**Kick-off: linear stage with stepper motor**

Small workshops that build and run their own cross tables, dispensers and engravers want a ready-made slide. They repair it themselves, so wearing parts must be stock sizes that ordinary hand tools can change. We plan 1,200 a year. It is a middle-priced product: price counts heavily, but not ahead of accuracy.

**Performance**
- Stroke 200 mm, mounted level.
- Payload 30 kg moving, 50 kg at most.
- Push of 500 N along the travel at 40 mm/s, acting up to 30 mm above the table. It must survive a stalled motor at that height.
- Rapid moves at 100 mm/s.
- One full motor step moves the table 0.025 mm or less. Positions repeat within 0.05 mm, with under 0.1 mm of lost motion.

**Size and mass**
- At most 420 x 90 x 85 mm with the motor, without leads.
- At most 3.2 kg.
- Payload plates up to 120 mm long, centred on the table, must travel the full stroke.

**What it must fit**
- The NEMA 23 stepper that customers stock: 56.4 mm square, 56 mm long, 1.8 degrees a step, 0.9 N m standing at 3 A. Its pilot is 38.1 x 1.6 mm, its holes are on a 47.14 mm square, and its shaft is 6.35 x 20 mm with one flat. Customers supply a 24 V driver.
- A flat machine bed, with M5 screws from below at any place along the stage.
- Payloads held by M4 screws from above.
- The customer's own limit switches, with a place for their flag on the table.

**Surroundings**
Indoors, dry, light dust, inside the customer's guarding.

**Making**
We are a small machine shop with saws, mills, lathes, a grinder and a press. Nearby firms do sheet metal, castings, extrusion, moulding and coating, and dealers carry the usual bearings, drives and fasteners.

The designer's answer:

## What 500 N and one motor step ask of the drive

The motor is given, so the travel per turn settles force, speed and step. At 200 steps a turn, 0.025 mm a step allows at most 5 mm a turn. Rapids at 100 mm/s rule out very short leads, since a 2 mm lead needs 3,000 rpm, where a stepper has little torque left.

I take 4 mm a turn. A full step is 4/200 = 0.02 mm, 40 mm/s is 600 rpm and 100 mm/s is 1,500 rpm. At 600 rpm I expect about half the standing torque, 0.45 N m. At 90% efficiency:

- running: 2π x 0.9 x 450 / 4 = 640 N
- stalled: 2π x 0.9 x 900 / 4 = 1,270 N

The structure is sized for 1,270 N, because the motor can always stall against something.

| Choice | Taken | Alternative | Why it loses |
|---|---|---|---|
| Drive | 12 x 4 ball screw | Sliding screw, 4 mm lead, about 40% efficient | 2π x 0.4 x 450 / 4 = 280 N |
| | | Belt, 40 mm a turn | 2π x 0.9 x 900 / 40 = 130 N, 0.2 mm a step |
| Motor place | In line | Beside the base | 80 + 56 = 136 mm wide, limit 90 |
| Guides | Two size 12 rails, one long block each | One rail, one block | Stall moment 56 N m against about 36 |
| Base | Hollow extrusion, about 0.65 kg | Solid aluminium, 300 x 80 x 20 | 1.3 kg, taking the stage to about 3.45 kg |
| Thrust bearings | Angular-contact pair | Deep-groove bearing of the same size | Allows about 320 to 640 N of thrust |

## Length and height

The base is the sum of what stands on it: coupling bay 25, bearing block 15, table 50, stroke 200 and 5 mm of over-run at each end make 300 mm. Two 10 mm end plates and the motor bring the whole to 376 mm.

The screw lies 45 mm above the bed, midway between rails 44 mm apart. The table top is at 59 mm. Bearing block and far end plate stop at 58, so a long payload plate passes over them. The motor plate can't be that low. At the motor end of the stroke, a 120 mm plate stops 10 mm short of it.

## Guides and table

A stall 30 mm above the table acts 44 mm above the screw: 1,270 N x 44 mm = 56 N m. Two long blocks bear about 72 N m between them, by usual catalogue ratings.

The rails are 250 mm long, a stock length that just spans table and stroke (50 + 200). Carried on to within 1 mm of the end plate they would be 254 mm, and every new one would have to be cut. In the 5 mm of over-run only the blocks' end caps and seals pass the rails' ends.

Each rail lies in a seat 0.5 mm deep, against a shoulder on its inner side. The table's central rib locates on the inner side of one block only. The other block has 0.1 mm of play each side, so the two rails don't fight over the table's position.

To keep the table low, the nut is sunk into it. A common 1204 nut is 30 mm over its flange flats, 15 from the axis, and would stand above the table top at 14. The miniature SFK1204 is 25 over flats and passes 0.2 mm above the blocks' end caps. Low button heads hold the blocks, because the nut lies over two of them.

## Keeping thrust out of the motor

Two sealed 10 x 22 x 6 bearings sit back to back against a 1 mm shoulder in the bearing block. Each direction of thrust presses one outer ring onto that shoulder, so no covers are needed. A stall gives a static equivalent load of 0.38 x 1,270 = 480 N, against a rating of about 1,450 N. The thrust itself is closer to its limit: 1,270 N against about 1,400 N for each bearing, a figure that the bearing's maker must confirm before release.

A locknut on the screw sets the preload: 0.3 N m / (0.2 x 10 mm) = 150 N. It can be reset in service.

The stall acts 25.5 mm above the block's foot: 1,270 x 25.5 = 32 N m. Three M5 screws at 5.5 kN keep the heel down to 3 x 5.5 kN x 14.4 mm / 6 = 40 N m. They come from below, through thick walls of the base.

At the far end a 608 bearing is clipped to the screw and slides in its pocket, so heat can't load the screw lengthwise.

## A rigid coupling and a motor that centres itself

A slit coupling forgives misalignment but winds up at each reversal. I use a plain sleeve with two set screws on each shaft. The motor therefore has to follow the screw: its pilot has 0.1 mm of play in the plate, and its screws are tightened last. The play is 0.05 mm each way; whether it covers the errors of block, plate and dowels together has still to be worked out. The sleeve holds the rotor 0.2 mm back on the motor's wave washer, so small movements of the screw under thrust only flex that washer.

## Pieces, materials and processes

At 1,200 a year, castings would still need every seat and bore machined, so the blocks and plates are milled from plate. The base needs 360 m of profile a year, enough for a section of our own.

| Piece | Material | Process | What that asks of the shape |
|---|---|---|---|
| Base | 6063-T6 | Extruded, sawn, milled | Constant section; 8 mm walls for the rail and block screws; all seats in one set-up |
| Motor plate | 6061-T6 | Milled, black anodised | Everything that locates is cut in one set-up |
| Bearing block | 6061-T6 | Milled, bored, black anodised | Foot, front seat and shoulder in one set-up |
| End plate | 6061-T6 | Milled, bored, black anodised | Pocket and dowel holes open on the face that meets the base |
| Carriage (table) | 6061-T6 | Milled, bored, black anodised | Straight channels; payload threads cut before the screw wells beside them |
| Coupling | 6061-T6 | Turned, blue anodised | Both bores finished last, in one chucking |
| Locknut | 11SMnPb30 | Turned from square bar, blackened | Thread and bearing face in one chucking |
| Spacer | 11SMnPb30 | Turned, faces ground | Plain ring |

**Bought:** motor, rails with blocks, C7 ball screw with finished ends and nut, bearings, clip, 4 mm dowels, slot nuts, screws and plug.

## Leads and switches

Only the motor has leads: four of 22 AWG, 300 mm long, to a keyed 3 A plug. No cable moves with the table. The base has a slot in each side for switches; the end plates close its ends, so the switches need drop-in nuts. The table's side has two M3 holes for the flag and an M4 for a cable clamp.

## Assembly and repair

1. Press the dowels into the base and slide in four slot nuts.
2. Screw down the rails with their blocks on.
3. Press the bearings into their block, set it on its dowels and bolt it from below.
4. Screw the table to the guide blocks.
5. Push the screw and nut in from the far end. Fit spacer and locknut, set the preload, then bolt the nut's flange.
6. Fit the far bearing, clip and end plate.
7. Fit coupling, motor plate and motor. With the stage upright, hold the motor 0.2 mm off its plate, tighten the coupling, then draw the motor home.

A motor change needs four screws and the coupling's set screws. The screw comes out through the far end. Changing the fixed bearings means taking the stage off its bed.

The fixed bearings can't be drawn from their block without an internal puller. We therefore also sell the block with its bearings fitted: three screws and two dowels hold it, and the locknut sets the preload again. That misses the call for stock wearing parts that ordinary hand tools can change. Before release the buyer must say whether it will do; if not, the block must be redrawn so that its bearings can be pushed out.

The screw misses the call for stock sizes, since no dealer stocks one with these ends. Before release the buyer must say whether a finished screw with its nut will do as a spare part from us. If not, screw ends, bearings and coupling have to be worked out afresh round a screw that dealers stock, which the model doesn't have.

## Check against the brief

| Target | Verdict |
|---|---|
| Stroke 200 mm | Met, with 5 mm over at each end |
| 30 kg moving, 50 kg at most | Met: 500 N over two blocks, each rated in kilonewtons |
| 500 N at 40 mm/s | 640 N estimated; to be tested |
| Stall 30 mm above the table | Guides 56 N m against about 72, block heel 32 against 40 N m; thrust bearings 1,270 against about 1,400 N, to be confirmed; the M3 screws of rails and guide blocks are to be tested |
| 100 mm/s | 1,500 rpm; pull with 30 kg to be tested |
| Step 0.025 mm | Met: 0.02 mm |
| Repeat 0.05 mm, lost motion 0.1 mm | To be tested |
| 420 x 90 x 85 mm | Met: 376 x 80 x 73.2 mm |
| 3.2 kg | Met by estimate: 2.8 kg; to be weighed |
| 120 mm payload plates | Met, with 1 mm over the low uprights |
| NEMA 23, M5 bed screws, M4 payload, switches | Met: 38.2 mm pilot seat and four M4 on a 47.14 mm square; M5 nuts slide in two slots along the whole base; four M4 on 32 x 60 mm in the table; side slots for switches, two M3 for the flag |
| Repair with hand tools, stock wearing parts | Partly missed: bearings, rails and guide blocks are stock sizes, but the screw's ends are finished to order, and without an internal puller the fixed bearings can be changed only with their block, a part from us |
| Light dust | To be tested: nut wipers, block end seals and bearing seals or shields are the only protection |
| Middle price | Not costed; machining and bought parts must be priced before release |

**Trade-offs I accept**
- The low uprights leave only 2 mm of metal above their bearings.
- Only 1.3 mm of wall parts each payload thread from the nearest screw well.
- Two guide-block screws can be reached only with the nut out.
- The rigid coupling puts shaft run-out on the motor's bearings: about 40 N for 0.025 mm on the dial, an estimate to be tested.
- Screw and rails are open and rely on the customer's guarding.
- There is no brake, so upright use would need one added.

design.py (build123d, millimetres) builds the pieces and their assembly, and ends with product, the parts list, where each made piece names the folder of its shop programs. Its other words: bodies: what moves as one, the first standing still; joins: how the copies of a body hold; joints: a tree, each at 0 in the pose drawn; couples: gears, screws, belts and cables; cables: drawn only; order: each copy with the way it comes from, and how far; show: about six seconds of the product at work; carries: the load of its use; yearly: how many are made in a year; spec: the ratings, loads, sizes and flows of such a product; aside: pushed off its place meanwhile; drives: what moves each axis; tools: tool points with their payload; unit: two parts of one bought reducer or screw. Part 1 of 2:

FILE: design.py
"""Ball screw stage: 200 mm stroke, 12 x 4 screw, two size 12 rails, NEMA 23 stepper."""

import math

from build123d import *


# ---- Threads and standard parts
PITCH = {1.6: 0.35, 2: 0.4, 3: 0.5, 4: 0.7, 5: 0.8}
CLEAR = {3: 3.4, 4: 4.5, 5: 5.5}
CAP_HEAD = {3: (5.5, 2.5), 4: (7, 3), 5: (8.5, 4)}  # ISO 4762: head diameter, key
BUTTON_HEAD = (5.7, 1.65, 2)  # ISO 7380 M3: head diameter, height, key
SET_KEY = {1.6: 0.7, 2: 0.9, 4: 2}  # ISO 4026
DRILL_POINT = 140
EDGE = 0.3  # broken edges, mouths of small holes
LEAD_IN = 0.5  # mouths of seats, ends of shafts
CORNER_R = 0.5  # broken corners of milled outlines
SLIP = 0.02  # a finished bore against what slides into it
DOWEL_D, DOWEL_L = 4, 10  # ISO 2338, two for each upright, half of each pressed into the base
DOWEL_SEAT_D, DOWEL_SLIP_D, DOWEL_DRILL_D, DOWEL_IN = DOWEL_D - 0.02, DOWEL_D + SLIP, 3.8, DOWEL_L / 2
BALL_D = 2.381  # 3/32 inch, in the nut and the guide blocks

# ---- The axis
AXIS_Z = 45
STROKE = 200
HOME_X = 70  # the carriage's middle at the motor end of the stroke
CARRIAGE_X = 164

# ---- Base: 20-series profile with 6 mm slots
BASE_L, BASE_W, BASE_H, BASE_R = 300, 80, 20, 1.5
CELL_YS = (-30, -10, 10, 30)
FOOT_SLOT_YS, HOLLOW_W = CELL_YS[::3], 7.2  # below, only the outer cells have slots, and the inner ones hollows
SLOT_W, SLOT_LIP = 6.2, 1.8
SLOT_ROOM, SLOT_KNEE, SLOT_DEPTH = 10.5, 3.2, 6
DIE_R = 0.4
CORE_D, CORE_Z = 4.2, BASE_H / 2
PAD_YS, PAD_T = (-20, 0, 20), 8  # thick walls between the top slots carry rails, bearing block and dowels
SEAT_DEPTH = 0.5  # milled rail seats, each with a shoulder on its inner side
BLOCK_SEAT_PLAY = 0.1  # on each side of the bearing block, whose seat is level with the rails'
DOWEL_Y, DOWEL_Z = 19, 15.5
END_TAP, END_SCREW_L = 15, 16
SLOT_NUT_L, SLOT_NUT_H, SLOT_NUT_NECK, SLOT_NUT_BALL, SLOT_NUT_XS = 15, 5, 0.6, 3, (75, 255)

# ---- Rails and blocks: MGN12H
RAIL_X, RAIL_Y, RAIL_Z = 45, 22, BASE_H - SEAT_DEPTH
RAIL_L, RAIL_W, RAIL_H = 250, 12, 8  # a stock length, which just spans carriage and stroke
RAIL_FIRST, RAIL_PITCH, RAIL_HOLES = 12.5, 25, 10
RAIL_HOLE_D, RAIL_SINK_D, RAIL_SINK, RAIL_SCREW_L = 3.5, 6, 4.5, 8
RAIL_HOLE_XS = [RAIL_X + RAIL_FIRST + k * RAIL_PITCH for k in range(RAIL_HOLES)]
GUIDE_L, GUIDE_W, GUIDE_TOP, GUIDE_FOOT, GUIDE_GRID, GUIDE_TAP = 32.4, 27, 13, 3, 20, 3.5
RETURN_T, SEAL_T = 5, 1.5
RACE_Y, RACE_Z, RACE_R, TURN_R, RETURN_D, GUIDE_BALLS = 6.15, 5.7, 1.22, 2.2, 2.6, 27
WIRE_D, WIRE_Y, WIRE_HOOK_Y = 0.4, 4.65, 7.5
SEAL_SCREW_D, SEAL_SCREW_L, SEAL_SCREW_Y, SEAL_SCREW_Z, SEAL_TAP = 1.6, 9, 9.5, 9.5, 3.5

# ---- Uprights
PLATE_T = 10
MOTOR_PLATE_TOP, MOTOR_PLATE_R = 73, 5
BLOCK_TOP = 58
END_PLATE_TOP = BLOCK_TOP  # both lie 1 under the carriage's top, so that a long payload passes over them
PLATE_HOLE_D, SINK_D, SINK_DEPTH = 5.8, 10, 5.5  # coarse holes for M5, since the extruded core holes stray and the dowels locate
PLATE_FOOT = 0.5  # so that the stage lies on its base alone
BLOCK_X, BLOCK_T = 25, 15
BLOCK_MID, BLOCK_Z = BLOCK_X + BLOCK_T / 2, RAIL_Z
# Three M5 from below, one through each thick wall, keep the block's heel down to 40 N m; a stalled motor puts 32 N m on it
BLOCK_SCREW_L, BLOCK_TAP, BLOCK_SINK_D, BLOCK_SCREW_X, BLOCK_DOWEL_X = 16, 10, 9, 2.5, 4
BLOCK_SCREWS = [(s * BLOCK_SCREW_X, s * DOWEL_Y) for s in (-1, 0, 1)]
BLOCK_DOWELS = [(-s * BLOCK_DOWEL_X, s * DOWEL_Y) for s in (-1, 1)]

# ---- Bearings: bore, outside, width, inner ring's outside
FIXED = (10, 22, 6, 13.8)  # 7900 with 25 degrees of contact, back to back: each bears 1,400 N of thrust
FIXED_BACK_D, FIXED_OPEN_D = 18, 19  # the outer ring's bore at its broad face, which lies on the shoulder, and at its narrow one
FIXED_BALL_D, FIXED_BALLS, FIXED_RACE_R, FIXED_SEAL_IN = 3.175, 12, 1.6, 0.9
FIXED_TRACK_R = (FIXED[0] + FIXED[1]) / 4
FLOATING = (8, 22, 7, 12.5)  # 608-ZZ
FIXED_SEAT_D = FIXED[1] - 0.01  # an M6 fit, light enough to leave the balls their play: shoulder and locknut carry the thrust
SHOULDER_D, SHOULDER_T = 19.5, 1  # the inner rings slide on their journal with nothing between them, so the locknut alone sets the preload
SPACER_BORE, SPACER_D, SPACER_T = 10.2, 13.5, 1  # under the locknut
FLOAT = 1  # room behind the far bearing
THREAD_X = BLOCK_X + BLOCK_T
FIXED_XS = (THREAD_X - FIXED[2], THREAD_X - 2 * FIXED[2] - SHOULDER_T)

# ---- Locknut and coupling
LOCKNUT_D, LOCKNUT_AF, LOCKNUT_T, LOCKNUT_PITCH, LOCK_SCREW_D, LOCK_SCREW_L = 19, 16, 4, 1, 2, 3
LOCK_SCREW_TURNS = (90, 0)
LOCKNUT_X = FIXED_XS[1] - SPACER_T - LOCKNUT_T
COUPLING_D, COUPLING_L, COUPLING_SCREW_IN = 18, 23, 5  # a rigid sleeve: the motor centres itself on it, and its rotor floats
COUPLING_X = LOCKNUT_X - COUPLING_L
COUPLING_SCREW_D, COUPLING_SCREW_L = 4, 5
COUPLING_SCREW_TURNS = (90, 0)

# ---- Ball screw 1204, right-handed
SCREW_D, LEAD, THREAD_L = 12, 4, BASE_L - THREAD_X
TRACK_R, GROOVE_R = 6.3, 1.25  # the balls' path and their groove
STUB_D, STUB_L, STUB_FLAT = 8, 11, 0.5
TAIL_L, CLIP_D, CLIP_OUT, CLIP_T, CLIP_PLAY = 9.5, 6, 12, 0.7, 0.1  # DIN 6799 6
NUT_D, NUT_L, NUT_BORE = 24, 28, 12.8  # SFK1204, the stock miniature nut, whose flange is low enough to lie between guide blocks and carriage top
FLANGE_D, FLANGE_AF, FLANGE_T, FLANGE_PCD, FLANGE_ANGLE = 40, 25, 6, 32, 30
FLANGE_HOLE_D, FLANGE_SINK_D, FLANGE_SINK, FLANGE_SCREW_L = 3.5, 6, 3.5, 8
FLANGE_HOLES = [(s * FLANGE_PCD / 2 * math.cos(math.radians(FLANGE_ANGLE)), t * FLANGE_PCD / 2 * math.sin(math.radians(FLANGE_ANGLE))) for s in (-1, 1) for t in (-1, 1)]
WIPER_D, WIPER_T, WIPER_SCREW_D, WIPER_SCREW_L, WIPER_DIMPLE = 17, 3, 1.6, 3, 0.8
DEFLECTOR_L, DEFLECTOR_W, DEFLECTOR_TURN = 12, 7, -30
DEFLECTOR_Z = LEAD * (2.5 + DEFLECTOR_TURN / 360)  # over a crest
CROSSING, RAMP, LIFT = 70, 50, 1.1  # the return path: degrees across the crest, degrees of rise, height
CIRCUITS, NUT_BALLS = 3, 15
GREASE_D, GREASE_L, GREASE_WAY, GREASE_X, GREASE_Z = 4, 3, 1.5, -FLANGE_PCD / 2, 4.2

# ---- Carriage, measured from the screw's axis
CARRIAGE_L, CARRIAGE_TOP, CARRIAGE_BOTTOM = 50, 14, -16
CHANNEL_W, CHANNEL_Z = GUIDE_W + 0.2, RAIL_Z + GUIDE_TOP - AXIS_Z
CHANNEL_YS = (-RAIL_Y - (CHANNEL_W - GUIDE_W) / 2, RAIL_Y)  # the near seat's inner wall lies on its block and locates the carriage
WELL_D = 6
WELL_FLOOR, GUIDE_SCREW_L = 2.8, 6  # button heads, which lie below the nut
WELLS = [(s * GUIDE_GRID / 2, r * RAIL_Y + t * GUIDE_GRID / 2) for r in (-1, 1) for t in (-1, 1) for s in (-1, 1)]
LOAD_GRID, LOAD_TAP = (32, 60), 10
SIDE_Z, FLAG_XS, CLAMP_X = -1, (-11.5, 11.5), -19  # two M3 for a switch flag, and one M4 for a clamp on the payload's cable
FLAG_TAP, CLAMP_TAP, FLANGE_TAP = 4.5, 6, 7.5  # the M3 holes open into the wells, beyond their screws' tips
NUT_SEAT_D, NUT_SEAT_L = NUT_D + 0.3, NUT_L + 0.5  # the nut centres itself on the screw, 0.15 each way; its body shuts the two wells that meet its seat
PASSAGE_D = 15  # beyond the nut, clear of the other wells
POCKET_W, POCKET_TOP, POCKET_R = FLANGE_D + 1, FLANGE_AF / 2 + 0.2, 4.5
NUT_X = CARRIAGE_X + CARRIAGE_L / 2  # the flange looks away from the motor

# ---- Motor: NEMA 23 face
MOTOR_W, MOTOR_GRID, MOTOR_HOLE_D, PILOT_D, PILOT_H = 56.4, 47.14, 5, 38.1, 1.6
PILOT_SEAT_D = PILOT_D + 0.1  # room for the pilot's run-out, so that it doesn't fight the coupling
ROTOR_BACK = 0.2  # the coupling holds the rotor this far back on its wave washer, so that no thrust reaches the motor's bearings
SHAFT_D, SHAFT_L, SHAFT_FLAT, SHAFT_FLAT_L = 6.35, 20, 0.5, 15
MOTOR_FLANGE_T, FRONT_L, STATOR_L, REAR_L = 5, 12, 33, 11
MOTOR_L = FRONT_L + STATOR_L + REAR_L
MOTOR_R, NOTCH_AT, NOTCH_R, NOTCH_EDGE_R, MOTOR_SCREW_L = 4.5, 18, 5, 1.5, 12
ROTOR_D, ROTOR_TEETH, AIR_GAP, MAGNET_D, MAGNET_T = 30, 50, 0.1, 27, 3
POLES, POLE_W, SHOE_R, YOKE_R, TOOTH_DEPTH = 8, 6, 17, 24, 0.7
FORMER_T, FORMER_RIM, COIL_T, LINK_T, LINK_DS = 0.5, 4.5, 2.8, 0.8, (38, 42)
MOTOR_BEARING = (8, 19, 6, 11.5)  # 698-ZZ
MOTOR_BEARING_ZS, BOSS_D, CAP_WALL, WAVE_T = (-9, -53), 24, 2.5, 0.5
TIE_GRID, TIE_L, TIE_TAP, TIE_SINK_D, TIE_SINK = (48.6, 27), 48, 9, 5.8, 3.2
BOARD_Z, BOARD_T = -FRONT_L - STATOR_L - FORMER_RIM, 1
LEAD_D, LEAD_STEP, LEAD_Z, LEAD_START = 1.6, 2, -51.6, 18  # 22 AWG
GROMMET_W, GROMMET_LIP = 11, 1.2  # under the rear cap
PLUG_AT, PLUG_SIZE, PLUG_PITCH, CONTACT = (-150, 88), (7.75, 12.3, 4.1), 2.5, 1.9  # XHP-4 housing
POLE_ORDER = (-1.5, -0.5, 0.5, 1.5)
LEAD_LOOPS = (  # how the black, green, red and blue leads, each 300 long, lie behind the motor
    [(-72, -4, 3), (-90, -2, 8), (-106, 1, 16), (-130, -6, 10), (-159, -5, 4), (-170, 16, 2), (-152, 35, 6), (-128, 34, 13), (-112, 28, 12), (-105, 38, 8), (-112, 60, 11), (-119, 78, 11), (-128, 85, 8)],
    [(-72, -1, 3), (-90, 2, 6), (-108, 0, 11), (-129, 5, 9), (-131, 36, 18), (-119, 51, 22), (-107, 40, 25), (-102, 23, 24), (-96, 16, 14), (-93, 29, 5), (-107, 52, 6), (-112, 76, 10), (-121, 88, 9), (-133, 88, 4)],
    [(-72, 2, 3), (-88, 10, 9), (-104, 15, 17), (-131, 12, 16), (-145, 30, 11), (-133, 47, 14), (-115, 45, 12), (-108, 34, 13), (-100, 21, 10), (-91, 24, 20), (-97, 38, 22), (-105, 49, 18), (-112, 64, 15), (-116, 79, 14), (-126, 88, 12)],
    [(-69, 8, 3), (-86, 18, 5), (-93, 7, 26), (-106, 21, 28), (-118, 36, 28), (-104, 45, 27), (-94, 32, 31), (-88, 21, 21), (-77, 32, 4), (-85, 52, 2), (-92, 69, 2), (-99, 84, 2), (-108, 96, 2), (-118, 100, 2), (-130, 93, 3)],
)

UP = (Align.CENTER, Align.CENTER, Align.MIN)
DOWN = (Align.CENTER, Align.CENTER, Align.MAX)


def turned(outline):
    """A solid of revolution about Z from (radius, z) corners."""
    with BuildPart() as body:
        with BuildSketch(Plane.XZ):
            Polygon(*outline, align=None)
        revolve(axis=Axis.Z)
    return body.part


def ring(bore, d, height):
    with BuildPart() as part:
        with BuildSketch():
            Circle(d / 2)
            Circle(bore / 2, mode=Mode.SUBTRACT)
        extrude(amount=height)
    return part.part


def hole(*steps, mouth=EDGE, point=False):
    """The room of a hole along -Z: (diameter, depth) steps under a chamfered mouth."""
    outline, top = [(0, 0), (steps[0][0] / 2 + mouth, 0)], mouth
    for d, depth in steps:
        outline += [(d / 2, -top), (d / 2, -depth)]
        top = depth
    tip = d / 2 / math.tan(math.radians(DRILL_POINT / 2)) * point
    return turned(list(dict.fromkeys([*outline, (0, -depth - tip)])))


def drill_depth(d, depth):
    """A blind thread is drilled three pitches deeper."""
    return depth + 3 * PITCH[d]


def tapped(d, depth, drilled=None, mouth=EDGE):
    return hole((d, depth), (d - PITCH[d], drilled or drill_depth(d, depth)), mouth=mouth, point=True)


def reamed(d, depth, drilled=None):
    """A dowel's hole; the step at the end of the reamed length stops the dowel."""
    return hole((d, depth), (DOWEL_DRILL_D, drilled or depth + 1), point=not drilled)


def facing(point, way):
    """A place at point, with Z along way."""
    return Plane(origin=point, z_dir=way).location


def radial(r, turn, z):
    """A place on a cylinder about Z, facing outward."""
    return Rot(0, 0, turn) * facing((r, 0, z), (1, 0, 0))


def on_axis(x):
    """A place on the screw's axis: Z along it, X across the stage, Y up."""
    return Plane(origin=(x, 0, AXIS_Z), x_dir=(0, 1, 0), z_dir=(1, 0, 0)).location


def corners(grid):
    return [(s * grid[0] / 2, t * grid[1] / 2) for s in (-1, 1) for t in (-1, 1)]


# ---------------------------------------------------------------- Frame
SLOT_FLOOR = SLOT_ROOM / 2 - (SLOT_DEPTH - SLOT_KNEE)


def base_section():
    slot = [(SLOT_W / 2, -1), (SLOT_W / 2, SLOT_LIP), (SLOT_ROOM / 2, SLOT_LIP), (SLOT_ROOM / 2, SLOT_KNEE), (SLOT_FLOOR, SLOT_DEPTH)]
    hollow = [(HOLLOW_W / 2, SLOT_LIP), (HOLLOW_W / 2, SLOT_DEPTH + SLOT_FLOOR - HOLLOW_W / 2), (SLOT_FLOOR, SLOT_DEPTH)]
    mouths = [*(Pos(y, 0) for y in FOOT_SLOT_YS), *(Pos(y, BASE_H) * Rot(Z=180) for y in CELL_YS), *(Pos(s * BASE_W / 2, CORE_Z) * Rot(Z=s * 90) for s in (-1, 1))]
    under_pad = [(SLOT_KNEE, SLOT_LIP), (SLOT_KNEE, CORE_Z - SLOT_ROOM / 2), (SLOT_DEPTH, CORE_Z - SLOT_FLOOR), (SLOT_DEPTH, BASE_H - PAD_T)]
    both = lambda half: [*half, *((-y, z) for y, z in reversed(half))]
    with BuildSketch() as section:
        Rectangle(BASE_W, BASE_H, align=(Align.CENTER, Align.MIN))
        with Locations(*mouths):
            Polygon(*both(slot), align=None, mode=Mode.SUBTRACT)
        with Locations(*((y, 0) for y in CELL_YS if y not in FOOT_SLOT_YS)):
            Polygon(*both(hollow), align=None, mode=Mode.SUBTRACT)
        with Locations(*((y, 0) for y in PAD_YS)):
            Polygon(*both(under_pad), align=None, mode=Mode.SUBTRACT)
        outer = lambda v: abs(v.X) > BASE_W / 2 - 0.01 and abs(v.Y - CORE_Z) > CORE_Z - 0.01
        fillet([v for v in section.vertices() if not outer(v)], DIE_R)
        fillet([v for v in section.vertices() if outer(v)], BASE_R)
        with Locations(*((y, CORE_Z) for y in CELL_YS)):
            Circle(CORE_D / 2, mode=Mode.SUBTRACT)
    return section.sketch


def make_base():
    with BuildPart() as base:
        with BuildSketch(Plane.YZ):
            add(base_section())
        extrude(amount=BASE_L)
        with Locations((BLOCK_MID, 0, BLOCK_Z)):
            Box(BLOCK_T + 2 * BLOCK_SEAT_PLAY, BASE_W, SEAT_DEPTH, align=UP, mode=Mode.SUBTRACT)
        with Locations(*((BLOCK_MID, s * RAIL_Y, RAIL_Z) for s in (-1, 1))):  # seats for two MGN12 rails
            Box(BASE_L, RAIL_W, SEAT_DEPTH, align=(Align.MIN, Align.CENTER, Align.MIN), mode=Mode.SUBTRACT)
        with Locations(*((x, s * RAIL_Y, RAIL_Z) for x in RAIL_HOLE_XS for s in (-1, 1))):
            add(hole((3, PAD_T)), mode=Mode.SUBTRACT)
        # The bearing block is dowelled, and bolted from below
        with Locations(*((BLOCK_MID + x, y, BLOCK_Z) for x, y in BLOCK_DOWELS)):
            add(reamed(DOWEL_SEAT_D, DOWEL_IN, PAD_T), mode=Mode.SUBTRACT)
        with Locations(*(facing((BLOCK_MID + x, y, 0), (0, 0, -1)) for x, y in BLOCK_SCREWS)):
            add(hole((BLOCK_SINK_D, BASE_H - PAD_T), (CLEAR[5], BASE_H)), mode=Mode.SUBTRACT)
        for x, way in ((0, -1), (BASE_L, 1)):
            with Locations(*(facing((x, y, CORE_Z), (way, 0, 0)) for y in CELL_YS)):
                add(hole((5, END_TAP)), mode=Mode.SUBTRACT)
            with Locations(*(facing((x, s * DOWEL_Y, DOWEL_Z), (way, 0, 0)) for s in (-1, 1))):
                add(reamed(DOWEL_SEAT_D, DOWEL_IN), mode=Mode.SUBTRACT)
    return base.part


# The uprights lie flat about the screw's axis: X across the stage, Y up, Z along the screw.
def upright_outline(foot, top, top_r=CORNER_R):
    with BuildSketch() as outline:
        with Locations((0, foot - AXIS_Z)):
            Rectangle(BASE_W, top - foot, align=(Align.CENTER, Align.MIN))
        fillet(outline.vertices().group_by(Axis.Y)[-1], top_r)
        fillet(outline.vertices().group_by(Axis.Y)[0], CORNER_R)
    return outline.sketch


PLATE_SCREWS = [(y, CORE_Z - AXIS_Z) for y in CELL_YS]
PLATE_DOWELS = [(s * DOWEL_Y, DOWEL_Z - AXIS_Z) for s in (-1, 1)]
MOTOR_HOLES = corners((MOTOR_GRID, MOTOR_GRID))


def make_motor_plate():
    with BuildPart() as plate:
        extrude(upright_outline(PLATE_FOOT, MOTOR_PLATE_TOP, MOTOR_PLATE_R), amount=PLATE_T)
        chamfer(plate.faces().filter_by(Axis.Z).edges(), EDGE)
        with Locations(facing((0, 0, 0), (0, 0, -1))):  # NEMA 23 pilot
            add(hole((PILOT_SEAT_D, PLATE_T), mouth=LEAD_IN), mode=Mode.SUBTRACT)
        with Locations(*(facing((x, y, 0), (0, 0, -1)) for x, y in MOTOR_HOLES)):  # NEMA 23 hole square
            add(hole((4, PLATE_T)), mode=Mode.SUBTRACT)
        with Locations(*(facing((x, y, 0), (0, 0, -1)) for x, y in PLATE_SCREWS)):
            add(hole((SINK_D, SINK_DEPTH), (PLATE_HOLE_D, PLATE_T)), mode=Mode.SUBTRACT)
        with Locations(*((x, y, PLATE_T) for x, y in PLATE_DOWELS)):
            add(hole((DOWEL_SLIP_D, PLATE_T)), mode=Mode.SUBTRACT)
    return plate.part


def make_end_plate():
    with BuildPart() as plate:
        extrude(upright_outline(PLATE_FOOT, END_PLATE_TOP), amount=PLATE_T)
        chamfer(plate.faces().filter_by(Axis.Z).edges(), EDGE)
        with Locations(facing((0, 0, 0), (0, 0, -1))):  # sliding seat for a 608 bearing
            add(hole((FLOATING[1] + SLIP, FLOATING[2] + FLOAT), (SHOULDER_D, PLATE_T), mouth=LEAD_IN), mode=Mode.SUBTRACT)
        with Locations(*((x, y, PLATE_T) for x, y in PLATE_SCREWS)):
            add(hole((SINK_D, SINK_DEPTH), (PLATE_HOLE_D, PLATE_T)), mode=Mode.SUBTRACT)
        with Locations(*(facing((x, y, 0), (0, 0, -1)) for x, y in PLATE_DOWELS)):
            add(hole((DOWEL_SLIP_D, PLATE_T)), mode=Mode.SUBTRACT)
    return plate.part


BLOCK_FOOT = BLOCK_Z - AXIS_Z
BLOCK_DOWEL_DEPTH = DOWEL_L - DOWEL_IN + 0.5
REAR_POCKET = BLOCK_T - FIXED[2] - SHOULDER_T


def make_bearing_block():
    with BuildPart() as block:
        extrude(upright_outline(BLOCK_Z, BLOCK_TOP), amount=BLOCK_T)
        chamfer(block.faces().filter_by(Axis.Z).edges(), EDGE)
        with Locations((0, 0, BLOCK_T)):  # opposed seats for two 7900 bearings
            add(hole((FIXED_SEAT_D, FIXED[2]), (SHOULDER_D, BLOCK_T), mouth=LEAD_IN), mode=Mode.SUBTRACT)
        with Locations(facing((0, 0, 0), (0, 0, -1))):
            add(hole((FIXED_SEAT_D, REAR_POCKET), mouth=LEAD_IN), mode=Mode.SUBTRACT)
        with Locations(*(facing((y, BLOCK_FOOT, BLOCK_T / 2 + x), (0, -1, 0)) for x, y in BLOCK_SCREWS)):
            add(tapped(5, BLOCK_TAP), mode=Mode.SUBTRACT)
        with Locations(*(facing((y, BLOCK_FOOT, BLOCK_T / 2 + x), (0, -1, 0)) for x, y in BLOCK_DOWELS)):
            add(reamed(DOWEL_SLIP_D, BLOCK_DOWEL_DEPTH), mode=Mode.SUBTRACT)
    return block.part


# ---------------------------------------------------------------- Carriage
WELL_DEPTH = CARRIAGE_TOP - CHANNEL_Z - WELL_FLOOR


def make_carriage():
    nut_end, pocket_floor = Plane.YZ.offset(CARRIAGE_L / 2), CARRIAGE_L / 2 - FLANGE_T
    with BuildPart() as carriage:
        with BuildSketch(Plane.XY.offset(CARRIAGE_BOTTOM)):
            RectangleRounded(CARRIAGE_L, BASE_W, CORNER_R)
        extrude(amount=CARRIAGE_TOP - CARRIAGE_BOTTOM)
        chamfer(carriage.faces().filter_by(Axis.Z).edges(), EDGE)
        with Locations(*((0, y, CHANNEL_Z) for y in CHANNEL_YS)):  # seats for two MGN12H blocks
            Box(CARRIAGE_L, CHANNEL_W, CHANNEL_Z - CARRIAGE_BOTTOM, align=DOWN, mode=Mode.SUBTRACT)
        with Locations(*((x, y, CARRIAGE_TOP) for x, y in WELLS)):
            add(hole((WELL_D, WELL_DEPTH), (CLEAR[3], WELL_DEPTH + WELL_FLOOR)), mode=Mode.SUBTRACT)
        with Locations(*((x, y, CARRIAGE_TOP) for x, y in corners(LOAD_GRID))):
            add(tapped(4, LOAD_TAP, mouth=0), mode=Mode.SUBTRACT)
        with Locations(*(facing((x, -BASE_W / 2, SIDE_Z), (0, -1, 0)) for x in FLAG_XS)):
            add(tapped(3, FLAG_TAP, mouth=0), mode=Mode.SUBTRACT)
        with Locations(facing((CLAMP_X, -BASE_W / 2, SIDE_Z), (0, -1, 0))):
            add(tapped(4, CLAMP_TAP), mode=Mode.SUBTRACT)
        # The flange of the SFK1204 nut lies flush in a pocket that is open below
        with BuildSketch(nut_end):
            with Locations((0, POCKET_TOP)):
                RectangleRounded(POCKET_W, POCKET_W, POCKET_R, align=(Align.CENTER, Align.MAX))
        extrude(amount=-FLANGE_T, mode=Mode.SUBTRACT)
        with Locations(facing((pocket_floor, 0, 0), (1, 0, 0))):
            add(hole((NUT_SEAT_D, NUT_SEAT_L - FLANGE_T), (PASSAGE_D, CARRIAGE_L), mouth=LEAD_IN), mode=Mode.SUBTRACT)
        with Locations(*(facing((pocket_floor, y, z), (1, 0, 0)) for y, z in FLANGE_HOLES)):
            add(tapped(3, FLANGE_TAP, mouth=0), mode=Mode.SUBTRACT)
    return carriage.part


# ---------------------------------------------------------------- What turns with the screw
COUPLING_STEP = COUPLING_L / 2
COUPLING_SCREW_ZS = (COUPLING_SCREW_IN, COUPLING_L - COUPLING_SCREW_IN)
COUPLING_BORES = (SHAFT_D + SLIP, STUB_D + SLIP)


def make_coupling():
    with BuildPart() as coupling:
        Cylinder(COUPLING_D / 2, COUPLING_L, align=UP)
        chamfer(coupling.edges().filter_by(GeomType.CIRCLE), LEAD_IN)
        with Locations((0, 0, COUPLING_L)):
            add(hole((COUPLING_BORES[1], COUPLING_STEP), mouth=LEAD_IN), mode=Mode.SUBTRACT)
        with Locations(facing((0, 0, 0), (0, 0, -1))):
            add(hole((COUPLING_BORES[0], COUPLING_L), mouth=LEAD_IN), mode=Mode.SUBTRACT)
        with Locations(*(radial(0, turn, z) for turn in COUPLING_SCREW_TURNS for z in COUPLING_SCREW_ZS)):
            Cylinder(COUPLING_SCREW_D / 2, COUPLING_D, align=UP, mode=Mode.SUBTRACT)
    return coupling.part


def make_locknut():
    with BuildPart() as nut:
        Cylinder(LOCKNUT_D / 2, LOCKNUT_T, align=UP)
        chamfer(nut.edges().filter_by(GeomType.CIRCLE), EDGE)
        Box(LOCKNUT_AF, LOCKNUT_AF, LOCKNUT_T, align=UP, mode=Mode.INTERSECT)
        Hole(FIXED[0] / 2)  # M10 x 1
        with Locations(*(radial(0, turn, LOCKNUT_T / 2) for turn in LOCK_SCREW_TURNS)):
            Cylinder(LOCK_SCREW_D / 2, LOCKNUT_D, align=UP, mode=Mode.SUBTRACT)
    return nut.part


def make_spacer():
    with BuildPart() as spacer:
        Cylinder(SPACER_D / 2, SPACER_T, align=UP)
        Hole(SPACER_BORE / 2)
    return spacer.part


# ---------------------------------------------------------------- Ball screw and nut, bought as one
def groove_turn():
    """One turn of the ball groove, from z = 0 on the X axis."""
    with BuildPart() as groove:
        with BuildLine() as path:
            Helix(LEAD, LEAD, TRACK_R)
        with BuildSketch(Plane(origin=path.line @ 0, x_dir=(1, 0, 0), z_dir=path.line % 0)):
            Circle(GROOVE_R)
        sweep(is_frenet=True)
    return groove.part


def make_ball_screw():
    """Z = 0 is the shoulder at the fixed bearings."""
    journal, tail, r, c = LOCKNUT_X - THREAD_X, THREAD_L + FLOATING[2] + CLIP_PLAY, SCREW_D / 2, LEAD_IN
    stub, end, clip = journal - STUB_L, THREAD_L + TAIL_L, tail + CLIP_T + 0.05
    fixed_r, stub_r, tail_r = FIXED[0] / 2, STUB_D / 2, FLOATING[0] / 2
    first = (NUT_X - THREAD_X + LEAD / 2) % LEAD - 2 * LEAD
    with BuildPart() as screw:
        add(turned([(0, stub), (stub_r - c, stub), (stub_r, stub + c), (stub_r, journal), (fixed_r - c, journal), (fixed_r, journal + c), (fixed_r, 0), (r, 0), (r, THREAD_L),
                    (tail_r, THREAD_L), (tail_r, tail), (CLIP_D / 2, tail), (CLIP_D / 2, clip), (tail_r, clip), (tail_r, end - c), (tail_r - c, end), (0, end)]))
        with Locations(*((0, 0, first + k * LEAD) for k in range(round(THREAD_L / LEAD) + 2))):
            add(groove_turn(), mode=Mode.SUBTRACT)
        with Locations(*(Rot(Z=turn) * Pos(stub_r, 0, stub) for turn in COUPLING_SCREW_TURNS)):  # a flat for each set screw
            Box(2 * STUB_FLAT, STUB_D, STUB_L - 1, align=UP, mode=Mode.SUBTRACT)
    return screw.part


def ball_path(turn):
    """A ball's centre in one circuit, turn degrees on from the deflector's middle: it rolls round the groove, and is lifted back over the crest."""
    a = (turn + 180) % 360 - 180
    t = min(max(a / CROSSING + 0.5, 0), 1)
    back = t * t * (3 - 2 * t)
    r = TRACK_R + LIFT * math.cos(math.radians(min(abs(a) / RAMP, 1) * 90)) ** 2
    return Vector(r * math.cos(math.radians(a)), r * math.sin(math.radians(a)), LEAD * (a / 360 + 0.5 - back))


def circuit_places():
    step = 360 / CIRCUITS
    return [Pos(0, 0, DEFLECTOR_Z + k * LEAD * (1 + step / 360)) * Rot(Z=DEFLECTOR_TURN + k * step) for k in range(CIRCUITS)]


def nut_ball_places():
    circuit = Edge.make_spline([ball_path(a) for a in range(0, 360, 4)], periodic=True)
    return [place * Pos(circuit @ (k / NUT_BALLS)) for place in circuit_places() for k in range(NUT_BALLS)]


WIPER_ZS = (0, NUT_L - WIPER_T)
WIPER_SCREWS = [radial(WIPER_D / 2 - WIPER_DIMPLE + WIPER_SCREW_L, 90, z + WIPER_T / 2) for z in WIPER_ZS]


def deflector_window():
    with BuildPart() as window:
        with BuildSketch(Plane.YZ):
            SlotOverall(DEFLECTOR_L, DEFLECTOR_W)
        extrude(amount=NUT_D)
    return window.part


def make_ball_nut():
    """Z = 0 is the flange's outer face."""
    with BuildPart() as nut:
        with BuildSketch():
            Circle(FLANGE_D / 2)
            Rectangle(FLANGE_D + 1, FLANGE_AF, mode=Mode.INTERSECT)
        extrude(amount=FLANGE_T)
        Cylinder(NUT_D / 2, NUT_L, align=UP)
        chamfer(nut.edges().sort_by(Axis.Z)[-1], LEAD_IN)
        with Locations(facing((GREASE_X, 0, 0), (0, 0, -1))):
            add(hole((GREASE_D, GREASE_L), (GREASE_D - 1, GREASE_Z + 1), mouth=0), mode=Mode.SUBTRACT)
        with Locations(radial(0, 180, GREASE_Z)):
            Cylinder(GREASE_WAY / 2, -GREASE_X, align=UP, mode=Mode.SUBTRACT)
        Hole(NUT_BORE / 2)
        with Locations(*((0, 0, z) for z in WIPER_ZS)):
            Cylinder(WIPER_D / 2, WIPER_T, align=UP, mode=Mode.SUBTRACT)
        with Locations(*((0, 0, k * LEAD) for k in range(round(NUT_L / LEAD)))):
            add(groove_turn(), mode=Mode.SUBTRACT)
        with Locations(*circuit_places()):
            add(deflector_window(), mode=Mode.SUBTRACT)
        with Locations(*WIPER_SCREWS):
            Cylinder(WIPER_SCREW_D / 2, 2 * WIPER_SCREW_L, mode=Mode.SUBTRACT)
        with Locations(*(facing((x, y, 0), (0, 0, -1)) for x, y in FLANGE_HOLES)):
            add(hole((FLANGE_SINK_D, FLANGE_SINK), (FLANGE_HOLE_D, FLANGE_T), mouth=0), mode=Mode.SUBTRACT)
    return nut.part


def make_deflector():
    """A plug in the nut's wall, about the nut's axis, with the S-shaped return channel."""
    with BuildPart() as channel:
        for a in range(-84, 85, 6):
            with BuildSketch(Plane(origin=ball_path(a), x_dir=Vector(0, 0, 1).cross(ball_path(a + 1) - ball_path(a - 1)), z_dir=ball_path(a + 1) - ball_path(a - 1))):
                Circle(RETURN_D / 2)
        loft()
    with BuildPart() as plug:
        add(deflector_window())
        Cylinder(NUT_D / 2 - 0.2, DEFLECTOR_L, rotation=(0, 0, 180), mode=Mode.INTERSECT)
        Cylinder(NUT_BORE / 2, DEFLECTOR_L, rotation=(0, 0, 180), mode=Mode.SUBTRACT)
        add(channel.part, mode=Mode.SUBTRACT)
    return plug.part


def make_wiper():
    with BuildPart() as wiper:
        add(ring(SCREW_D + 0.4, WIPER_D, WIPER_T))
        with Locations(radial(WIPER_D / 2, 90, WIPER_T / 2)):  # takes its screw's tip
            Hole(WIPER_SCREW_D / 2, WIPER_DIMPLE)
    return wiper.part


def make_grease_plug():
    with BuildPart() as plug:
        Cylinder(GREASE_D / 2, GREASE_L, align=UP)
        Box(GREASE_D, 0.6, 1, align=UP, mode=Mode.SUBTRACT)
    return plug.part


def make_ball(d=BALL_D):
    with BuildPart() as ball:
        Sphere(d / 2)
    return ball.part


# ---------------------------------------------------------------- Rail and block, bought as one
def rail_room(gap):
    """The rail's section without its raceways, gap larger all round."""
    with BuildSketch() as section:
        Rectangle(RAIL_W + 2 * gap, RAIL_H + gap, align=(Align.CENTER, Align.MIN))
        chamfer(section.vertices(), EDGE)
    return section.sketch


RACES = [(s * RACE_Y, RACE_Z) for s in (-1, 1)]
SEAL_SCREWS = [(s * SEAL_SCREW_Y, SEAL_SCREW_Z) for s in (-1, 1)]


def make_rail():
    with BuildPart() as rail:
        with BuildSketch(Plane.YZ):
            add(rail_room(0))
            with Locations(*RACES):
                Circle(RACE_R, mode=Mode.SUBTRACT)
                Rectangle(2 * (RACE_Y - WIRE_Y + WIRE_D), 2 * WIRE_D, mode=Mode.SUBTRACT)
        extrude(amount=RAIL_L)
        with Locations(*((x - RAIL_X, 0, RAIL_H) for x in RAIL_HOLE_XS)):
            add(hole((RAIL_SINK_D, RAIL_SINK), (RAIL_HOLE_D, RAIL_H)), mode=Mode.SUBTRACT)
    return rail.part


def guide_outline(less, gap):
    """The block's section astride the rail."""
    with BuildSketch() as section:
        with Locations((0, GUIDE_FOOT)):
            Rectangle(GUIDE_W - 2 * less, GUIDE_TOP - GUIDE_FOOT - less, align=(Align.CENTER, Align.MIN))
        chamfer(section.vertices(), LEAD_IN)
        add(rail_room(gap), mode=Mode.SUBTRACT)
    return section.sketch


def make_guide_block():
    with BuildPart() as block:
        with BuildSketch(Plane.YZ):
            add(guide_outline(0, 0.4))
            with Locations(*RACES):
                Circle(RACE_R, mode=Mode.SUBTRACT)
            with Locations(*((s * (RACE_Y + 2 * TURN_R), RACE_Z) for s in (-1, 1))):
                Circle(RETURN_D / 2, mode=Mode.SUBTRACT)
        extrude(amount=GUIDE_L / 2, both=True)
        with Locations(*((x, y, GUIDE_TOP) for x, y in corners((GUIDE_GRID, GUIDE_GRID)))):
            add(tapped(3, GUIDE_TAP, GUIDE_TAP + 1, mouth=0), mode=Mode.SUBTRACT)
        with Locations(*(facing((s * GUIDE_L / 2, y, z), (s, 0, 0)) for s in (-1, 1) for y, z in SEAL_SCREWS)):
            Cylinder(SEAL_SCREW_D / 2, SEAL_TAP, align=DOWN, mode=Mode.SUBTRACT)
    return block.part


def make_return_cap():
    with BuildPart() as cap:
        with BuildSketch(Plane.YZ):
            add(guide_outline(0.2, 0.2))
            with Locations(*SEAL_SCREWS):
                Circle(SEAL_SCREW_D / 2 + 0.1, mode=Mode.SUBTRACT)
        extrude(amount=RETURN_T)
        with Locations(*((0, s * (RACE_Y + TURN_R), RACE_Z) for s in (-1, 1))):
            Torus(TURN_R, RETURN_D / 2, rotation=(0, 0, 180), mode=Mode.SUBTRACT)
        with Locations((RETURN_T, 0, RACE_Z)):  # notches for the wires' hooks
            Box(2 * WIRE_D + 0.1, 2 * WIRE_HOOK_Y, WIRE_D, mode=Mode.SUBTRACT)
    return cap.part


def make_end_seal():
    with BuildPart() as seal:
        with BuildSketch(Plane.YZ):
            add(guide_outline(0.2, 0.05))
            with Locations(*SEAL_SCREWS):
                Circle(SEAL_SCREW_D / 2 + 0.1, mode=Mode.SUBTRACT)
        extrude(amount=SEAL_T)
    return seal.part


def make_seal_screw():
    with BuildPart() as screw:
        Cylinder(SEAL_SCREW_D, 1, align=UP)
        chamfer(screw.edges().sort_by(Axis.Z)[-1], EDGE)
        Cylinder(SEAL_SCREW_D / 2, SEAL_SCREW_L, align=DOWN)
        with Locations((0, 0, 1)), PolarLocations(0, 2, angular_range=180):
            Box(SEAL_SCREW_D, 0.4, 0.6, align=DOWN, mode=Mode.SUBTRACT)
    return screw.part


def make_retaining_wire():
    end = GUIDE_L / 2 + RETURN_T - WIRE_D / 2
    with BuildPart() as wire:
        with BuildLine(Plane.XY.offset(RACE_Z)) as path:
            FilletPolyline((-end, WIRE_HOOK_Y), (-end, WIRE_Y), (end, WIRE_Y), (end, WIRE_HOOK_Y), radius=2 * WIRE_D)
        with BuildSketch(Plane(origin=(-end, WIRE_HOOK_Y, RACE_Z), z_dir=(0, -1, 0))):
            Circle(WIRE_D / 2)
        sweep(path=path.line)
    return wire.part


def guide_ball_places():
    with BuildSketch(Plane.XY.offset(RACE_Z)) as circuit:
        with Locations((0, RACE_Y + TURN_R)):
            SlotCenterToCenter(GUIDE_L, 2 * TURN_R)
    track = circuit.sketch.wire()
    return [Pos(track @ (k / GUIDE_BALLS)) for k in range(GUIDE_BALLS)]


# ---------------------------------------------------------------- Motor, bought as one. Z = 0 is its mounting face.
STATOR_Z = -FRONT_L - STATOR_L / 2
TIES = corners(TIE_GRID)
ROTOR_L = STATOR_L - 2


def motor_outline():
    with BuildSketch() as outline:
        Rectangle(MOTOR_W, MOTOR_W)
        with Locations(*corners((MOTOR_W, MOTOR_W))):
            RectangleRounded(MOTOR_W - 2 * NOTCH_AT, MOTOR_W - 2 * NOTCH_AT, NOTCH_R, mode=Mode.SUBTRACT)
        fillet([v for v in outline.vertices() if max(abs(v.X), abs(v.Y)) > MOTOR_W / 2 - 0.01], NOTCH_EDGE_R)
    return outline.sketch


def octagon(apothem):
    with BuildSketch() as outline:
        RegularPolygon(apothem, POLES, major_radius=False, rotation=180 / POLES)
    return outline.sketch


def make_motor_front_cap():
    bore, seat, width, inner = MOTOR_BEARING
    with BuildPart() as cap:
        with BuildSketch():
            RectangleRounded(MOTOR_W, MOTOR_W, MOTOR_R)
            with Locations(*MOTOR_HOLES):
                Circle(MOTOR_HOLE_D / 2, mode=Mode.SUBTRACT)
        extrude(amount=-MOTOR_FLANGE_T)
        extrude(motor_outline(), amount=-FRONT_L)
        Cylinder(PILOT_D / 2, PILOT_H, align=UP)
        chamfer(cap.edges().sort_by(Axis.Z)[-1], EDGE)
        with BuildSketch(Plane.XY.offset(-FRONT_L)):
            add(octagon(YOKE_R))
            Circle(BOSS_D / 2, mode=Mode.SUBTRACT)
        extrude(amount=FRONT_L - MOTOR_FLANGE_T, mode=Mode.SUBTRACT)
        with Locations(facing((0, 0, -FRONT_L), (0, 0, -1))):
            add(hole((seat, FRONT_L + MOTOR_BEARING_ZS[0] + width + ROTOR_BACK), (inner + 3, FRONT_L - 2), (bore + 1, FRONT_L + PILOT_H)), mode=Mode.SUBTRACT)
        with Locations(*((x, y, -FRONT_L) for x, y in TIES)):
            Cylinder(1.5, TIE_TAP, align=UP, mode=Mode.SUBTRACT)
    return cap.part


def make_motor_rear_cap():
    """Z = 0 is the motor's rear face."""
    with BuildPart() as cap:
        extrude(motor_outline(), amount=REAR_L)
        chamfer(cap.faces().sort_by(Axis.Z)[0].edges(), LEAD_IN)
        with BuildSketch(Plane.XY.offset(REAR_L)):
            add(octagon(YOKE_R))
            Circle(BOSS_D / 2, mode=Mode.SUBTRACT)
        extrude(amount=CAP_WALL - REAR_L, mode=Mode.SUBTRACT)
        with Locations((0, 0, REAR_L)):
            add(hole((MOTOR_BEARING[1], REAR_L - CAP_WALL)), mode=Mode.SUBTRACT)
        with Locations(*(facing((x, y, 0), (0, 0, -1)) for x, y in TIES)):
            add(hole((TIE_SINK_D, TIE_SINK), (CLEAR[3], REAR_L), mouth=0), mode=Mode.SUBTRACT)
        with Locations((0, -MOTOR_W / 2, CAP_WALL)):  # notch for the grommet
            Box(GROMMET_W, MOTOR_W - 2 * YOKE_R + 1, REAR_L, align=UP, mode=Mode.SUBTRACT)
    return cap.part


def make_motor_stator():
    bore = ROTOR_D / 2 + AIR_GAP
    with BuildPart() as stator:
        with BuildSketch():
            Circle(SHOE_R)
            with PolarLocations(SHOE_R, POLES, 180 / POLES):
                Rectangle(POLE_W, 2, mode=Mode.SUBTRACT)
            with PolarLocations(0, POLES):
                Rectangle(YOKE_R + 1, POLE_W, align=(Align.MIN, Align.CENTER))
            Circle(bore, mode=Mode.SUBTRACT)
            with PolarLocations(0, POLES), PolarLocations(bore, 4, -1.5 * 360 / ROTOR_TEETH, 4 * 360 / ROTOR_TEETH):
                Rectangle(2 * TOOTH_DEPTH, 1, mode=Mode.SUBTRACT)
            add(motor_outline() - octagon(YOKE_R))
            with Locations(*TIES):
                Circle(CLEAR[3] / 2, mode=Mode.SUBTRACT)
        extrude(amount=STATOR_L / 2, both=True)
    return stator.part


def make_motor_former():
    """One of two nylon halves that line the slots. Z = 0 is the stator's middle."""
    half = STATOR_L / 2
    with BuildPart() as former:
        with BuildSketch():
            add(octagon(YOKE_R))
            add(octagon(YOKE_R - FORMER_T), mode=Mode.SUBTRACT)
            with PolarLocations(SHOE_R, POLES):
                Rectangle(FORMER_T, POLE_W + 2 * (FORMER_T + COIL_T), align=(Align.MIN, Align.CENTER))
        extrude(amount=half + FORMER_RIM)
        with PolarLocations(SHOE_R, POLES):
            Box(YOKE_R - SHOE_R, POLE_W + 2 * FORMER_T, half + FORMER_T, align=(Align.MIN, Align.CENTER, Align.MIN))
        with PolarLocations(SHOE_R, POLES):
            Box(YOKE_R, POLE_W, half, align=UP, mode=Mode.SUBTRACT)
        split(bisect_by=Plane.XY.offset(FORMER_T / 2))
    return former.part


def make_motor_winding(phase):
    """Four coils, on every other pole, and the wire that links them behind."""
    reach = STATOR_L / 2 + FORMER_T + COIL_T
    with BuildPart() as winding:
        with BuildSketch(*(Plane.YZ.rotated((0, 0, k * 360 / POLES)).offset(SHOE_R + FORMER_T) for k in range(phase, POLES, 2))):
            RectangleRounded(POLE_W + 2 * (FORMER_T + COIL_T), 2 * reach, COIL_T)
            Rectangle(POLE_W + 2 * FORMER_T, STATOR_L + 2 * FORMER_T, mode=Mode.SUBTRACT)
        extrude(amount=YOKE_R - SHOE_R - 2 * FORMER_T)
        with Locations((0, 0, -reach - LINK_T)):
            add(ring(LINK_DS[phase], LINK_DS[phase] + 2 * LINK_T, LINK_T))
    return winding.part


def make_motor_rotor():
    """The shaft with its two toothed cores, half a tooth apart."""
    bore, _, width, inner = MOTOR_BEARING
    front, rear, r = MOTOR_BEARING_ZS[0], MOTOR_BEARING_ZS[1], SHAFT_D / 2
    with BuildPart() as rotor:
        add(turned([(0, rear), (bore / 2, rear), (bore / 2, rear + width), (inner / 2 - 0.5, rear + width), (inner / 2 - 0.5, front), (bore / 2, front), (bore / 2, 0),
                    (r, 0), (r, SHAFT_L - EDGE), (r - EDGE, SHAFT_L), (0, SHAFT_L)]))
        with Locations((0, r, SHAFT_L)):
            Box(SHAFT_D, 2 * SHAFT_FLAT, SHAFT_FLAT_L, align=DOWN, mode=Mode.SUBTRACT)
        for way, start in ((1, 0), (-1, 180 / ROTOR_TEETH)):
            with BuildSketch(Plane.XY.offset(STATOR_Z + way * MAGNET_T / 2)):
                Circle(ROTOR_D / 2)
                with PolarLocations(ROTOR_D / 2, ROTOR_TEETH, start):
                    Rectangle(2 * TOOTH_DEPTH, 1, mode=Mode.SUBTRACT)
            extrude(amount=way * (ROTOR_L - MAGNET_T) / 2)
    return rotor.part


def make_motor_magnet():
    return ring(MOTOR_BEARING[3] - 1, MAGNET_D, MAGNET_T)


def make_motor_wave_washer():
    return ring(MOTOR_BEARING[1] - 4, MOTOR_BEARING[1] - 0.4, WAVE_T)


def make_motor_board():
    with BuildPart() as board:
        with BuildSketch():
            add(octagon(YOKE_R))
            Circle(BOSS_D / 2 + 2, mode=Mode.SUBTRACT)
            with Locations((0, -YOKE_R)):
                Rectangle(YOKE_R + 2, YOKE_R + 2, mode=Mode.INTERSECT)
        extrude(amount=-BOARD_T)
    return board.part


def make_motor_grommet():
    """Z = 0 is the motor's rear face."""
    with BuildPart() as grommet:
        with Locations((0, -YOKE_R, CAP_WALL)):
            Box(GROMMET_W, MOTOR_W / 2 - YOKE_R, REAR_L - CAP_WALL, align=(Align.CENTER, Align.MAX, Align.MIN))
        with Locations((0, -MOTOR_W / 2, 1)):
            Box(GROMMET_W + 3, GROMMET_LIP, REAR_L - 1, align=(Align.CENTER, Align.MAX, Align.MIN))
        with Locations(*(facing((k * LEAD_STEP, 0, LEAD_Z + MOTOR_L), (0, -1, 0)) for k in POLE_ORDER)):
            Cylinder(LEAD_D / 2 + 0.05, MOTOR_W, align=UP, mode=Mode.SUBTRACT)
    return grommet.part


def make_plug():
    length, width, height = PLUG_SIZE
    with BuildPart() as plug:
        Box(length, width, height, align=(Align.MAX, Align.CENTER, Align.MIN))
        with Locations(*((0, s * 1.5 * PLUG_PITCH, height) for s in (-1, 1))):  # keys
            Box(length, 0.8, 0.8, align=(Align.MAX, Align.CENTER, Align.MIN))
        with Locations(*((0, k * PLUG_PITCH, height / 2) for k in POLE_ORDER)):
            Box(2 * (length - 1), CONTACT, CONTACT, mode=Mode.SUBTRACT)
            Box(2 * length, 1, 1, mode=Mode.SUBTRACT)
    return plug.part


def make_plug_contact():
    with BuildPart() as contact:
        Box(PLUG_SIZE[0] - 3, CONTACT, CONTACT, align=(Align.MAX, Align.CENTER, Align.CENTER))
        with Locations((-2, 0, 0)):
            Box(PLUG_SIZE[0], 0.7, 0.7, align=(Align.MAX, Align.CENTER, Align.CENTER), mode=Mode.SUBTRACT)
    return contact.part


# ---------------------------------------------------------------- Standard parts
def make_inner_ring(size):
    bore, _, width, inner = size
    return ring(bore, inner, width)


def make_outer_ring(size, back_d=None):
    """With its two shields, which lie a little below its faces. An angular-contact ring has a broad face at Z = 0."""
    _, d, width, inner = size
    r, shield, rim = d / 2, inner / 2 + 0.3, d / 2 - 1.3
    half = lambda face: [(shield, EDGE), (face, EDGE), (face, 0), (r - EDGE, 0), (r, EDGE)]
    return turned([*half(back_d / 2 if back_d else rim), *((x, width - z) for x, z in reversed(half(rim)))])


def make_fixed_inner_ring():
    with BuildPart() as inner:
        add(make_inner_ring(FIXED))
        with Locations((0, 0, FIXED[2] / 2)):
            Torus(FIXED_TRACK_R, FIXED_RACE_R, mode=Mode.SUBTRACT)
    return inner.part


def make_fixed_outer_ring():
    """Its raceway has a high flank on the side of the broad face only."""
    room = FIXED[2] / 2 - FIXED_SEAL_IN
    with BuildPart() as outer:
        add(make_outer_ring(FIXED, FIXED_BACK_D))
        with Locations((0, 0, FIXED[2] / 2)):
            Cylinder(FIXED_BACK_D / 2, room, align=DOWN, mode=Mode.SUBTRACT)
            Cylinder(FIXED_OPEN_D / 2, room, align=UP, mode=Mode.SUBTRACT)
            Torus(FIXED_TRACK_R, FIXED_RACE_R, mode=Mode.SUBTRACT)
    return outer.part


def make_cap_screw(d, length):
    head, key = CAP_HEAD[d]
    with BuildPart() as screw:
        add(turned([(0, -length), (0.38 * d, -length), (d / 2, 0.12 * d - length), (d / 2, 0), (head / 2, 0), (head / 2, 0.9 * d), (0.45 * head, d), (0, d)]))
        with BuildSketch(Plane.XY.offset(d)):
            RegularPolygon(key / 2, 6, major_radius=False)
        extrude(amount=-0.55 * d, mode=Mode.SUBTRACT)
    return screw.part


def make_button_screw(length):
    d, (head, height, key) = 3, BUTTON_HEAD
    with BuildPart() as screw:
        with BuildSketch(Plane.XZ):
            with BuildLine():
                rim, crown = (head / 2, 0.15 * height), (0.2 * head, height)
                Polyline(crown, (0, height), (0, -length), (0.38 * d, -length), (d / 2, 0.12 * d - length), (d / 2, 0), (head / 2, 0), rim)
                RadiusArc(crown, rim, 0.6 * head)
            make_face()
        revolve(axis=Axis.Z)
        with BuildSketch(Plane.XY.offset(height)):
            RegularPolygon(key / 2, 6, major_radius=False)
        extrude(amount=-0.6 * height, mode=Mode.SUBTRACT)
    return screw.part


def make_dowel():
    with BuildPart() as dowel:
        Cylinder(DOWEL_D / 2, DOWEL_L, align=UP)
        chamfer(dowel.edges().filter_by(GeomType.CIRCLE), 0.1 * DOWEL_D)
    return dowel.part


def make_set_screw(d, length):
    with BuildPart() as screw:
        add(turned([(0, -length), (0.38 * d, -length), (d / 2, 0.12 * d - length), (d / 2, 0), (0, 0)]))
        with BuildSketch():
            RegularPolygon(SET_KEY[d] / 2, 6, major_radius=False)
        extrude(amount=-0.39 * length, mode=Mode.SUBTRACT)
    return screw.part


def make_clip():
    with BuildPart() as clip:
        with BuildSketch():
            Circle(CLIP_OUT / 2)
            Circle(CLIP_D / 2, mode=Mode.SUBTRACT)
            Rectangle(CLIP_OUT, 0.88 * CLIP_D, align=(Align.MIN, Align.CENTER), mode=Mode.SUBTRACT)
            with PolarLocations(CLIP_D / 2, 2, 125, 220):
                Circle(1.3, mode=Mode.SUBTRACT)
        extrude(amount=CLIP_T)
    return clip.part

def make_slot_nut():
    """For a 6 mm slot; its sprung ball presses it against the lips. Z = 0 is the profile's face."""
    neck, wing = SLOT_W / 2 - 0.15, SLOT_ROOM / 2 - 0.3
    half = [(neck, SLOT_NUT_NECK), (neck, SLOT_LIP), (wing, SLOT_LIP), (wing, SLOT_KNEE), (wing - SLOT_NUT_H + SLOT_KNEE, SLOT_NUT_H)]
    with BuildPart() as nut:
        with BuildSketch(Plane.YZ):
            Polygon(*half, *((-y, z) for y, z in reversed(half)), align=None)
        extrude(amount=SLOT_NUT_L / 2, both=True)
        Hole(2.5)
        with Locations((SLOT_NUT_L / 3, 0, SLOT_DEPTH - SLOT_NUT_BALL / 2)):
            Sphere(SLOT_NUT_BALL / 2)
    return nut.part


# ---------------------------------------------------------------- Assembly
if __name__ == "__main__":
    rail, guide_block, return_cap, end_seal = make_rail(), make_guide_block(), make_return_cap(), make_end_seal()
    seal_screw, retaining_wire, ball = make_seal_screw(), make_retaining_wire(), make_ball()
    deflector, wiper, dowel, slot_nut, contact = make_deflector(), make_wiper(), make_dowel(), make_slot_nut(), make_plug_contact()
    former, tie_screw = make_motor_former(), make_cap_screw(3, TIE_L)
    fixed_inner, fixed_outer, fixed_ball = make_fixed_inner_ring(), make_fixed_outer_ring(), make_ball(FIXED_BALL_D)
    motor_inner, motor_outer = make_inner_ring(MOTOR_BEARING), make_outer_ring(MOTOR_BEARING)
    rail_screw, guide_screw, flange_screw = make_cap_screw(3, RAIL_SCREW_L), make_button_screw(GUIDE_SCREW_L), make_cap_screw(3, FLANGE_SCREW_L)
    plate_screw, block_screw, motor_screw = make_cap_screw(5, END_SCREW_L), make_cap_screw(5, BLOCK_SCREW_L), make_cap_screw(4, MOTOR_SCREW_L)
    coupling_screw, wiper_screw = make_set_screw(COUPLING_SCREW_D, COUPLING_SCREW_L), make_set_screw(WIPER_SCREW_D, WIPER_SCREW_L)
    lock_screw = make_set_screw(LOCK_SCREW_D, LOCK_SCREW_L)

    motor, nut, flip = on_axis(-PLATE_T), on_axis(NUT_X) * Rot(0, 180, 0), Rot(180, 0, 0)
    guides = [Pos(CARRIAGE_X, s * RAIL_Y, RAIL_Z) for s in (-1, 1)]
    halves = [guide * Rot(Z=turn) for guide in guides for turn in (0, 180)]
    shaft_tops = {90: (SHAFT_D / 2 - SHAFT_FLAT, STUB_D / 2 - STUB_FLAT), 0: (SHAFT_D / 2, STUB_D / 2 - STUB_FLAT)}
    plug_at = Pos(*PLUG_AT, 0)
    dowel_places = [*(facing((x - way * DOWEL_IN, s * DOWEL_Y, DOWEL_Z), (way, 0, 0)) for x, way in ((0, -1), (BASE_L, 1)) for s in (-1, 1)),
                    *(Pos(BLOCK_MID + x, y, BLOCK_Z - DOWEL_IN) for x, y in BLOCK_DOWELS)]

    assembly = Compound(children=[
        Pos() * make_base(),  # Base-1
        on_axis(-PLATE_T) * make_motor_plate(),  # Motor plate-1
        on_axis(BLOCK_X) * make_bearing_block(),  # Bearing block-1
        on_axis(BASE_L) * make_end_plate(),  # End plate-1
        *[facing((x + way * (PLATE_T - SINK_DEPTH), y, CORE_Z), (way, 0, 0)) * plate_screw for x, way in ((0, -1), (BASE_L, 1)) for y in CELL_YS],  # Plate screw
        *[Pos(BLOCK_MID + x, y, BASE_H - PAD_T) * flip * block_screw for x, y in BLOCK_SCREWS],  # Block screw
        *[place * dowel for place in dowel_places],  # Dowel
        *[Pos(x, y, 0) * slot_nut for x in SLOT_NUT_XS for y in FOOT_SLOT_YS],  # Slot nut
        *[Pos(RAIL_X, s * RAIL_Y, RAIL_Z) * rail for s in (-1, 1)],  # Rail
        *[Pos(x, s * RAIL_Y, RAIL_Z + RAIL_H - RAIL_SINK) * rail_screw for s in (-1, 1) for x in RAIL_HOLE_XS],  # Rail screw
        *[guide * guide_block for guide in guides],  # Guide block
        *[half * Pos(GUIDE_L / 2, 0, 0) * return_cap for half in halves],  # Return cap
        *[half * Pos(GUIDE_L / 2 + RETURN_T, 0, 0) * end_seal for half in halves],  # End seal
        *[half * facing((GUIDE_L / 2 + RETURN_T + SEAL_T, y, z), (1, 0, 0)) * seal_screw for half in halves for y, z in SEAL_SCREWS],  # Seal screw
        *[half * retaining_wire for half in halves],  # Retaining wire
        *[half * place * ball for half in halves for place in guide_ball_places()],  # Guide ball
        Pos(CARRIAGE_X, 0, AXIS_Z) * make_carriage(),  # Carriage-1
        *[Pos(CARRIAGE_X + x, y, AXIS_Z + CHANNEL_Z + WELL_FLOOR) * guide_screw for x, y in WELLS],  # Carriage screw
        on_axis(THREAD_X) * make_ball_screw(),  # Ball screw-1
        nut * make_ball_nut(),  # Ball nut-1
        *[nut * place * deflector for place in circuit_places()],  # Deflector
        *[nut * place * ball for place in nut_ball_places()],  # Nut ball
        *[nut * Pos(0, 0, z) * wiper for z in WIPER_ZS],  # Wiper
        *[nut * place * wiper_screw for place in WIPER_SCREWS],  # Wiper screw
        nut * Pos(GREASE_X, 0, 0) * make_grease_plug(),  # Grease plug-1
        *[nut * Pos(x, y, FLANGE_SINK) * flip * flange_screw for x, y in FLANGE_HOLES],  # Flange screw
        *[place * fixed_outer for place in (on_axis(FIXED_XS[0]), on_axis(FIXED_XS[1] + FIXED[2]) * flip)],  # Fixed bearing outer ring
        *[on_axis(x) * fixed_inner for x in FIXED_XS],  # Fixed bearing inner ring
        *[on_axis(x + FIXED[2] / 2) * place * fixed_ball for x in FIXED_XS for place in PolarLocations(FIXED_TRACK_R, FIXED_BALLS)],  # Fixed bearing ball
        on_axis(FIXED_XS[1] - SPACER_T) * make_spacer(),  # Spacer-1
        on_axis(LOCKNUT_X) * make_locknut(),  # Locknut-1
        *[on_axis(LOCKNUT_X) * radial(FIXED[0] / 2 + LOCK_SCREW_L, turn, LOCKNUT_T / 2) * lock_screw for turn in LOCK_SCREW_TURNS],  # Locknut set screw
        on_axis(BASE_L) * make_outer_ring(FLOATING),  # Floating bearing outer ring-1
        on_axis(BASE_L) * make_inner_ring(FLOATING),  # Floating bearing inner ring-1
        on_axis(BASE_L + FLOATING[2] + CLIP_PLAY) * Rot(Z=-90) * make_clip(),  # Clip-1
        on_axis(COUPLING_X) * make_coupling(),  # Coupling-1
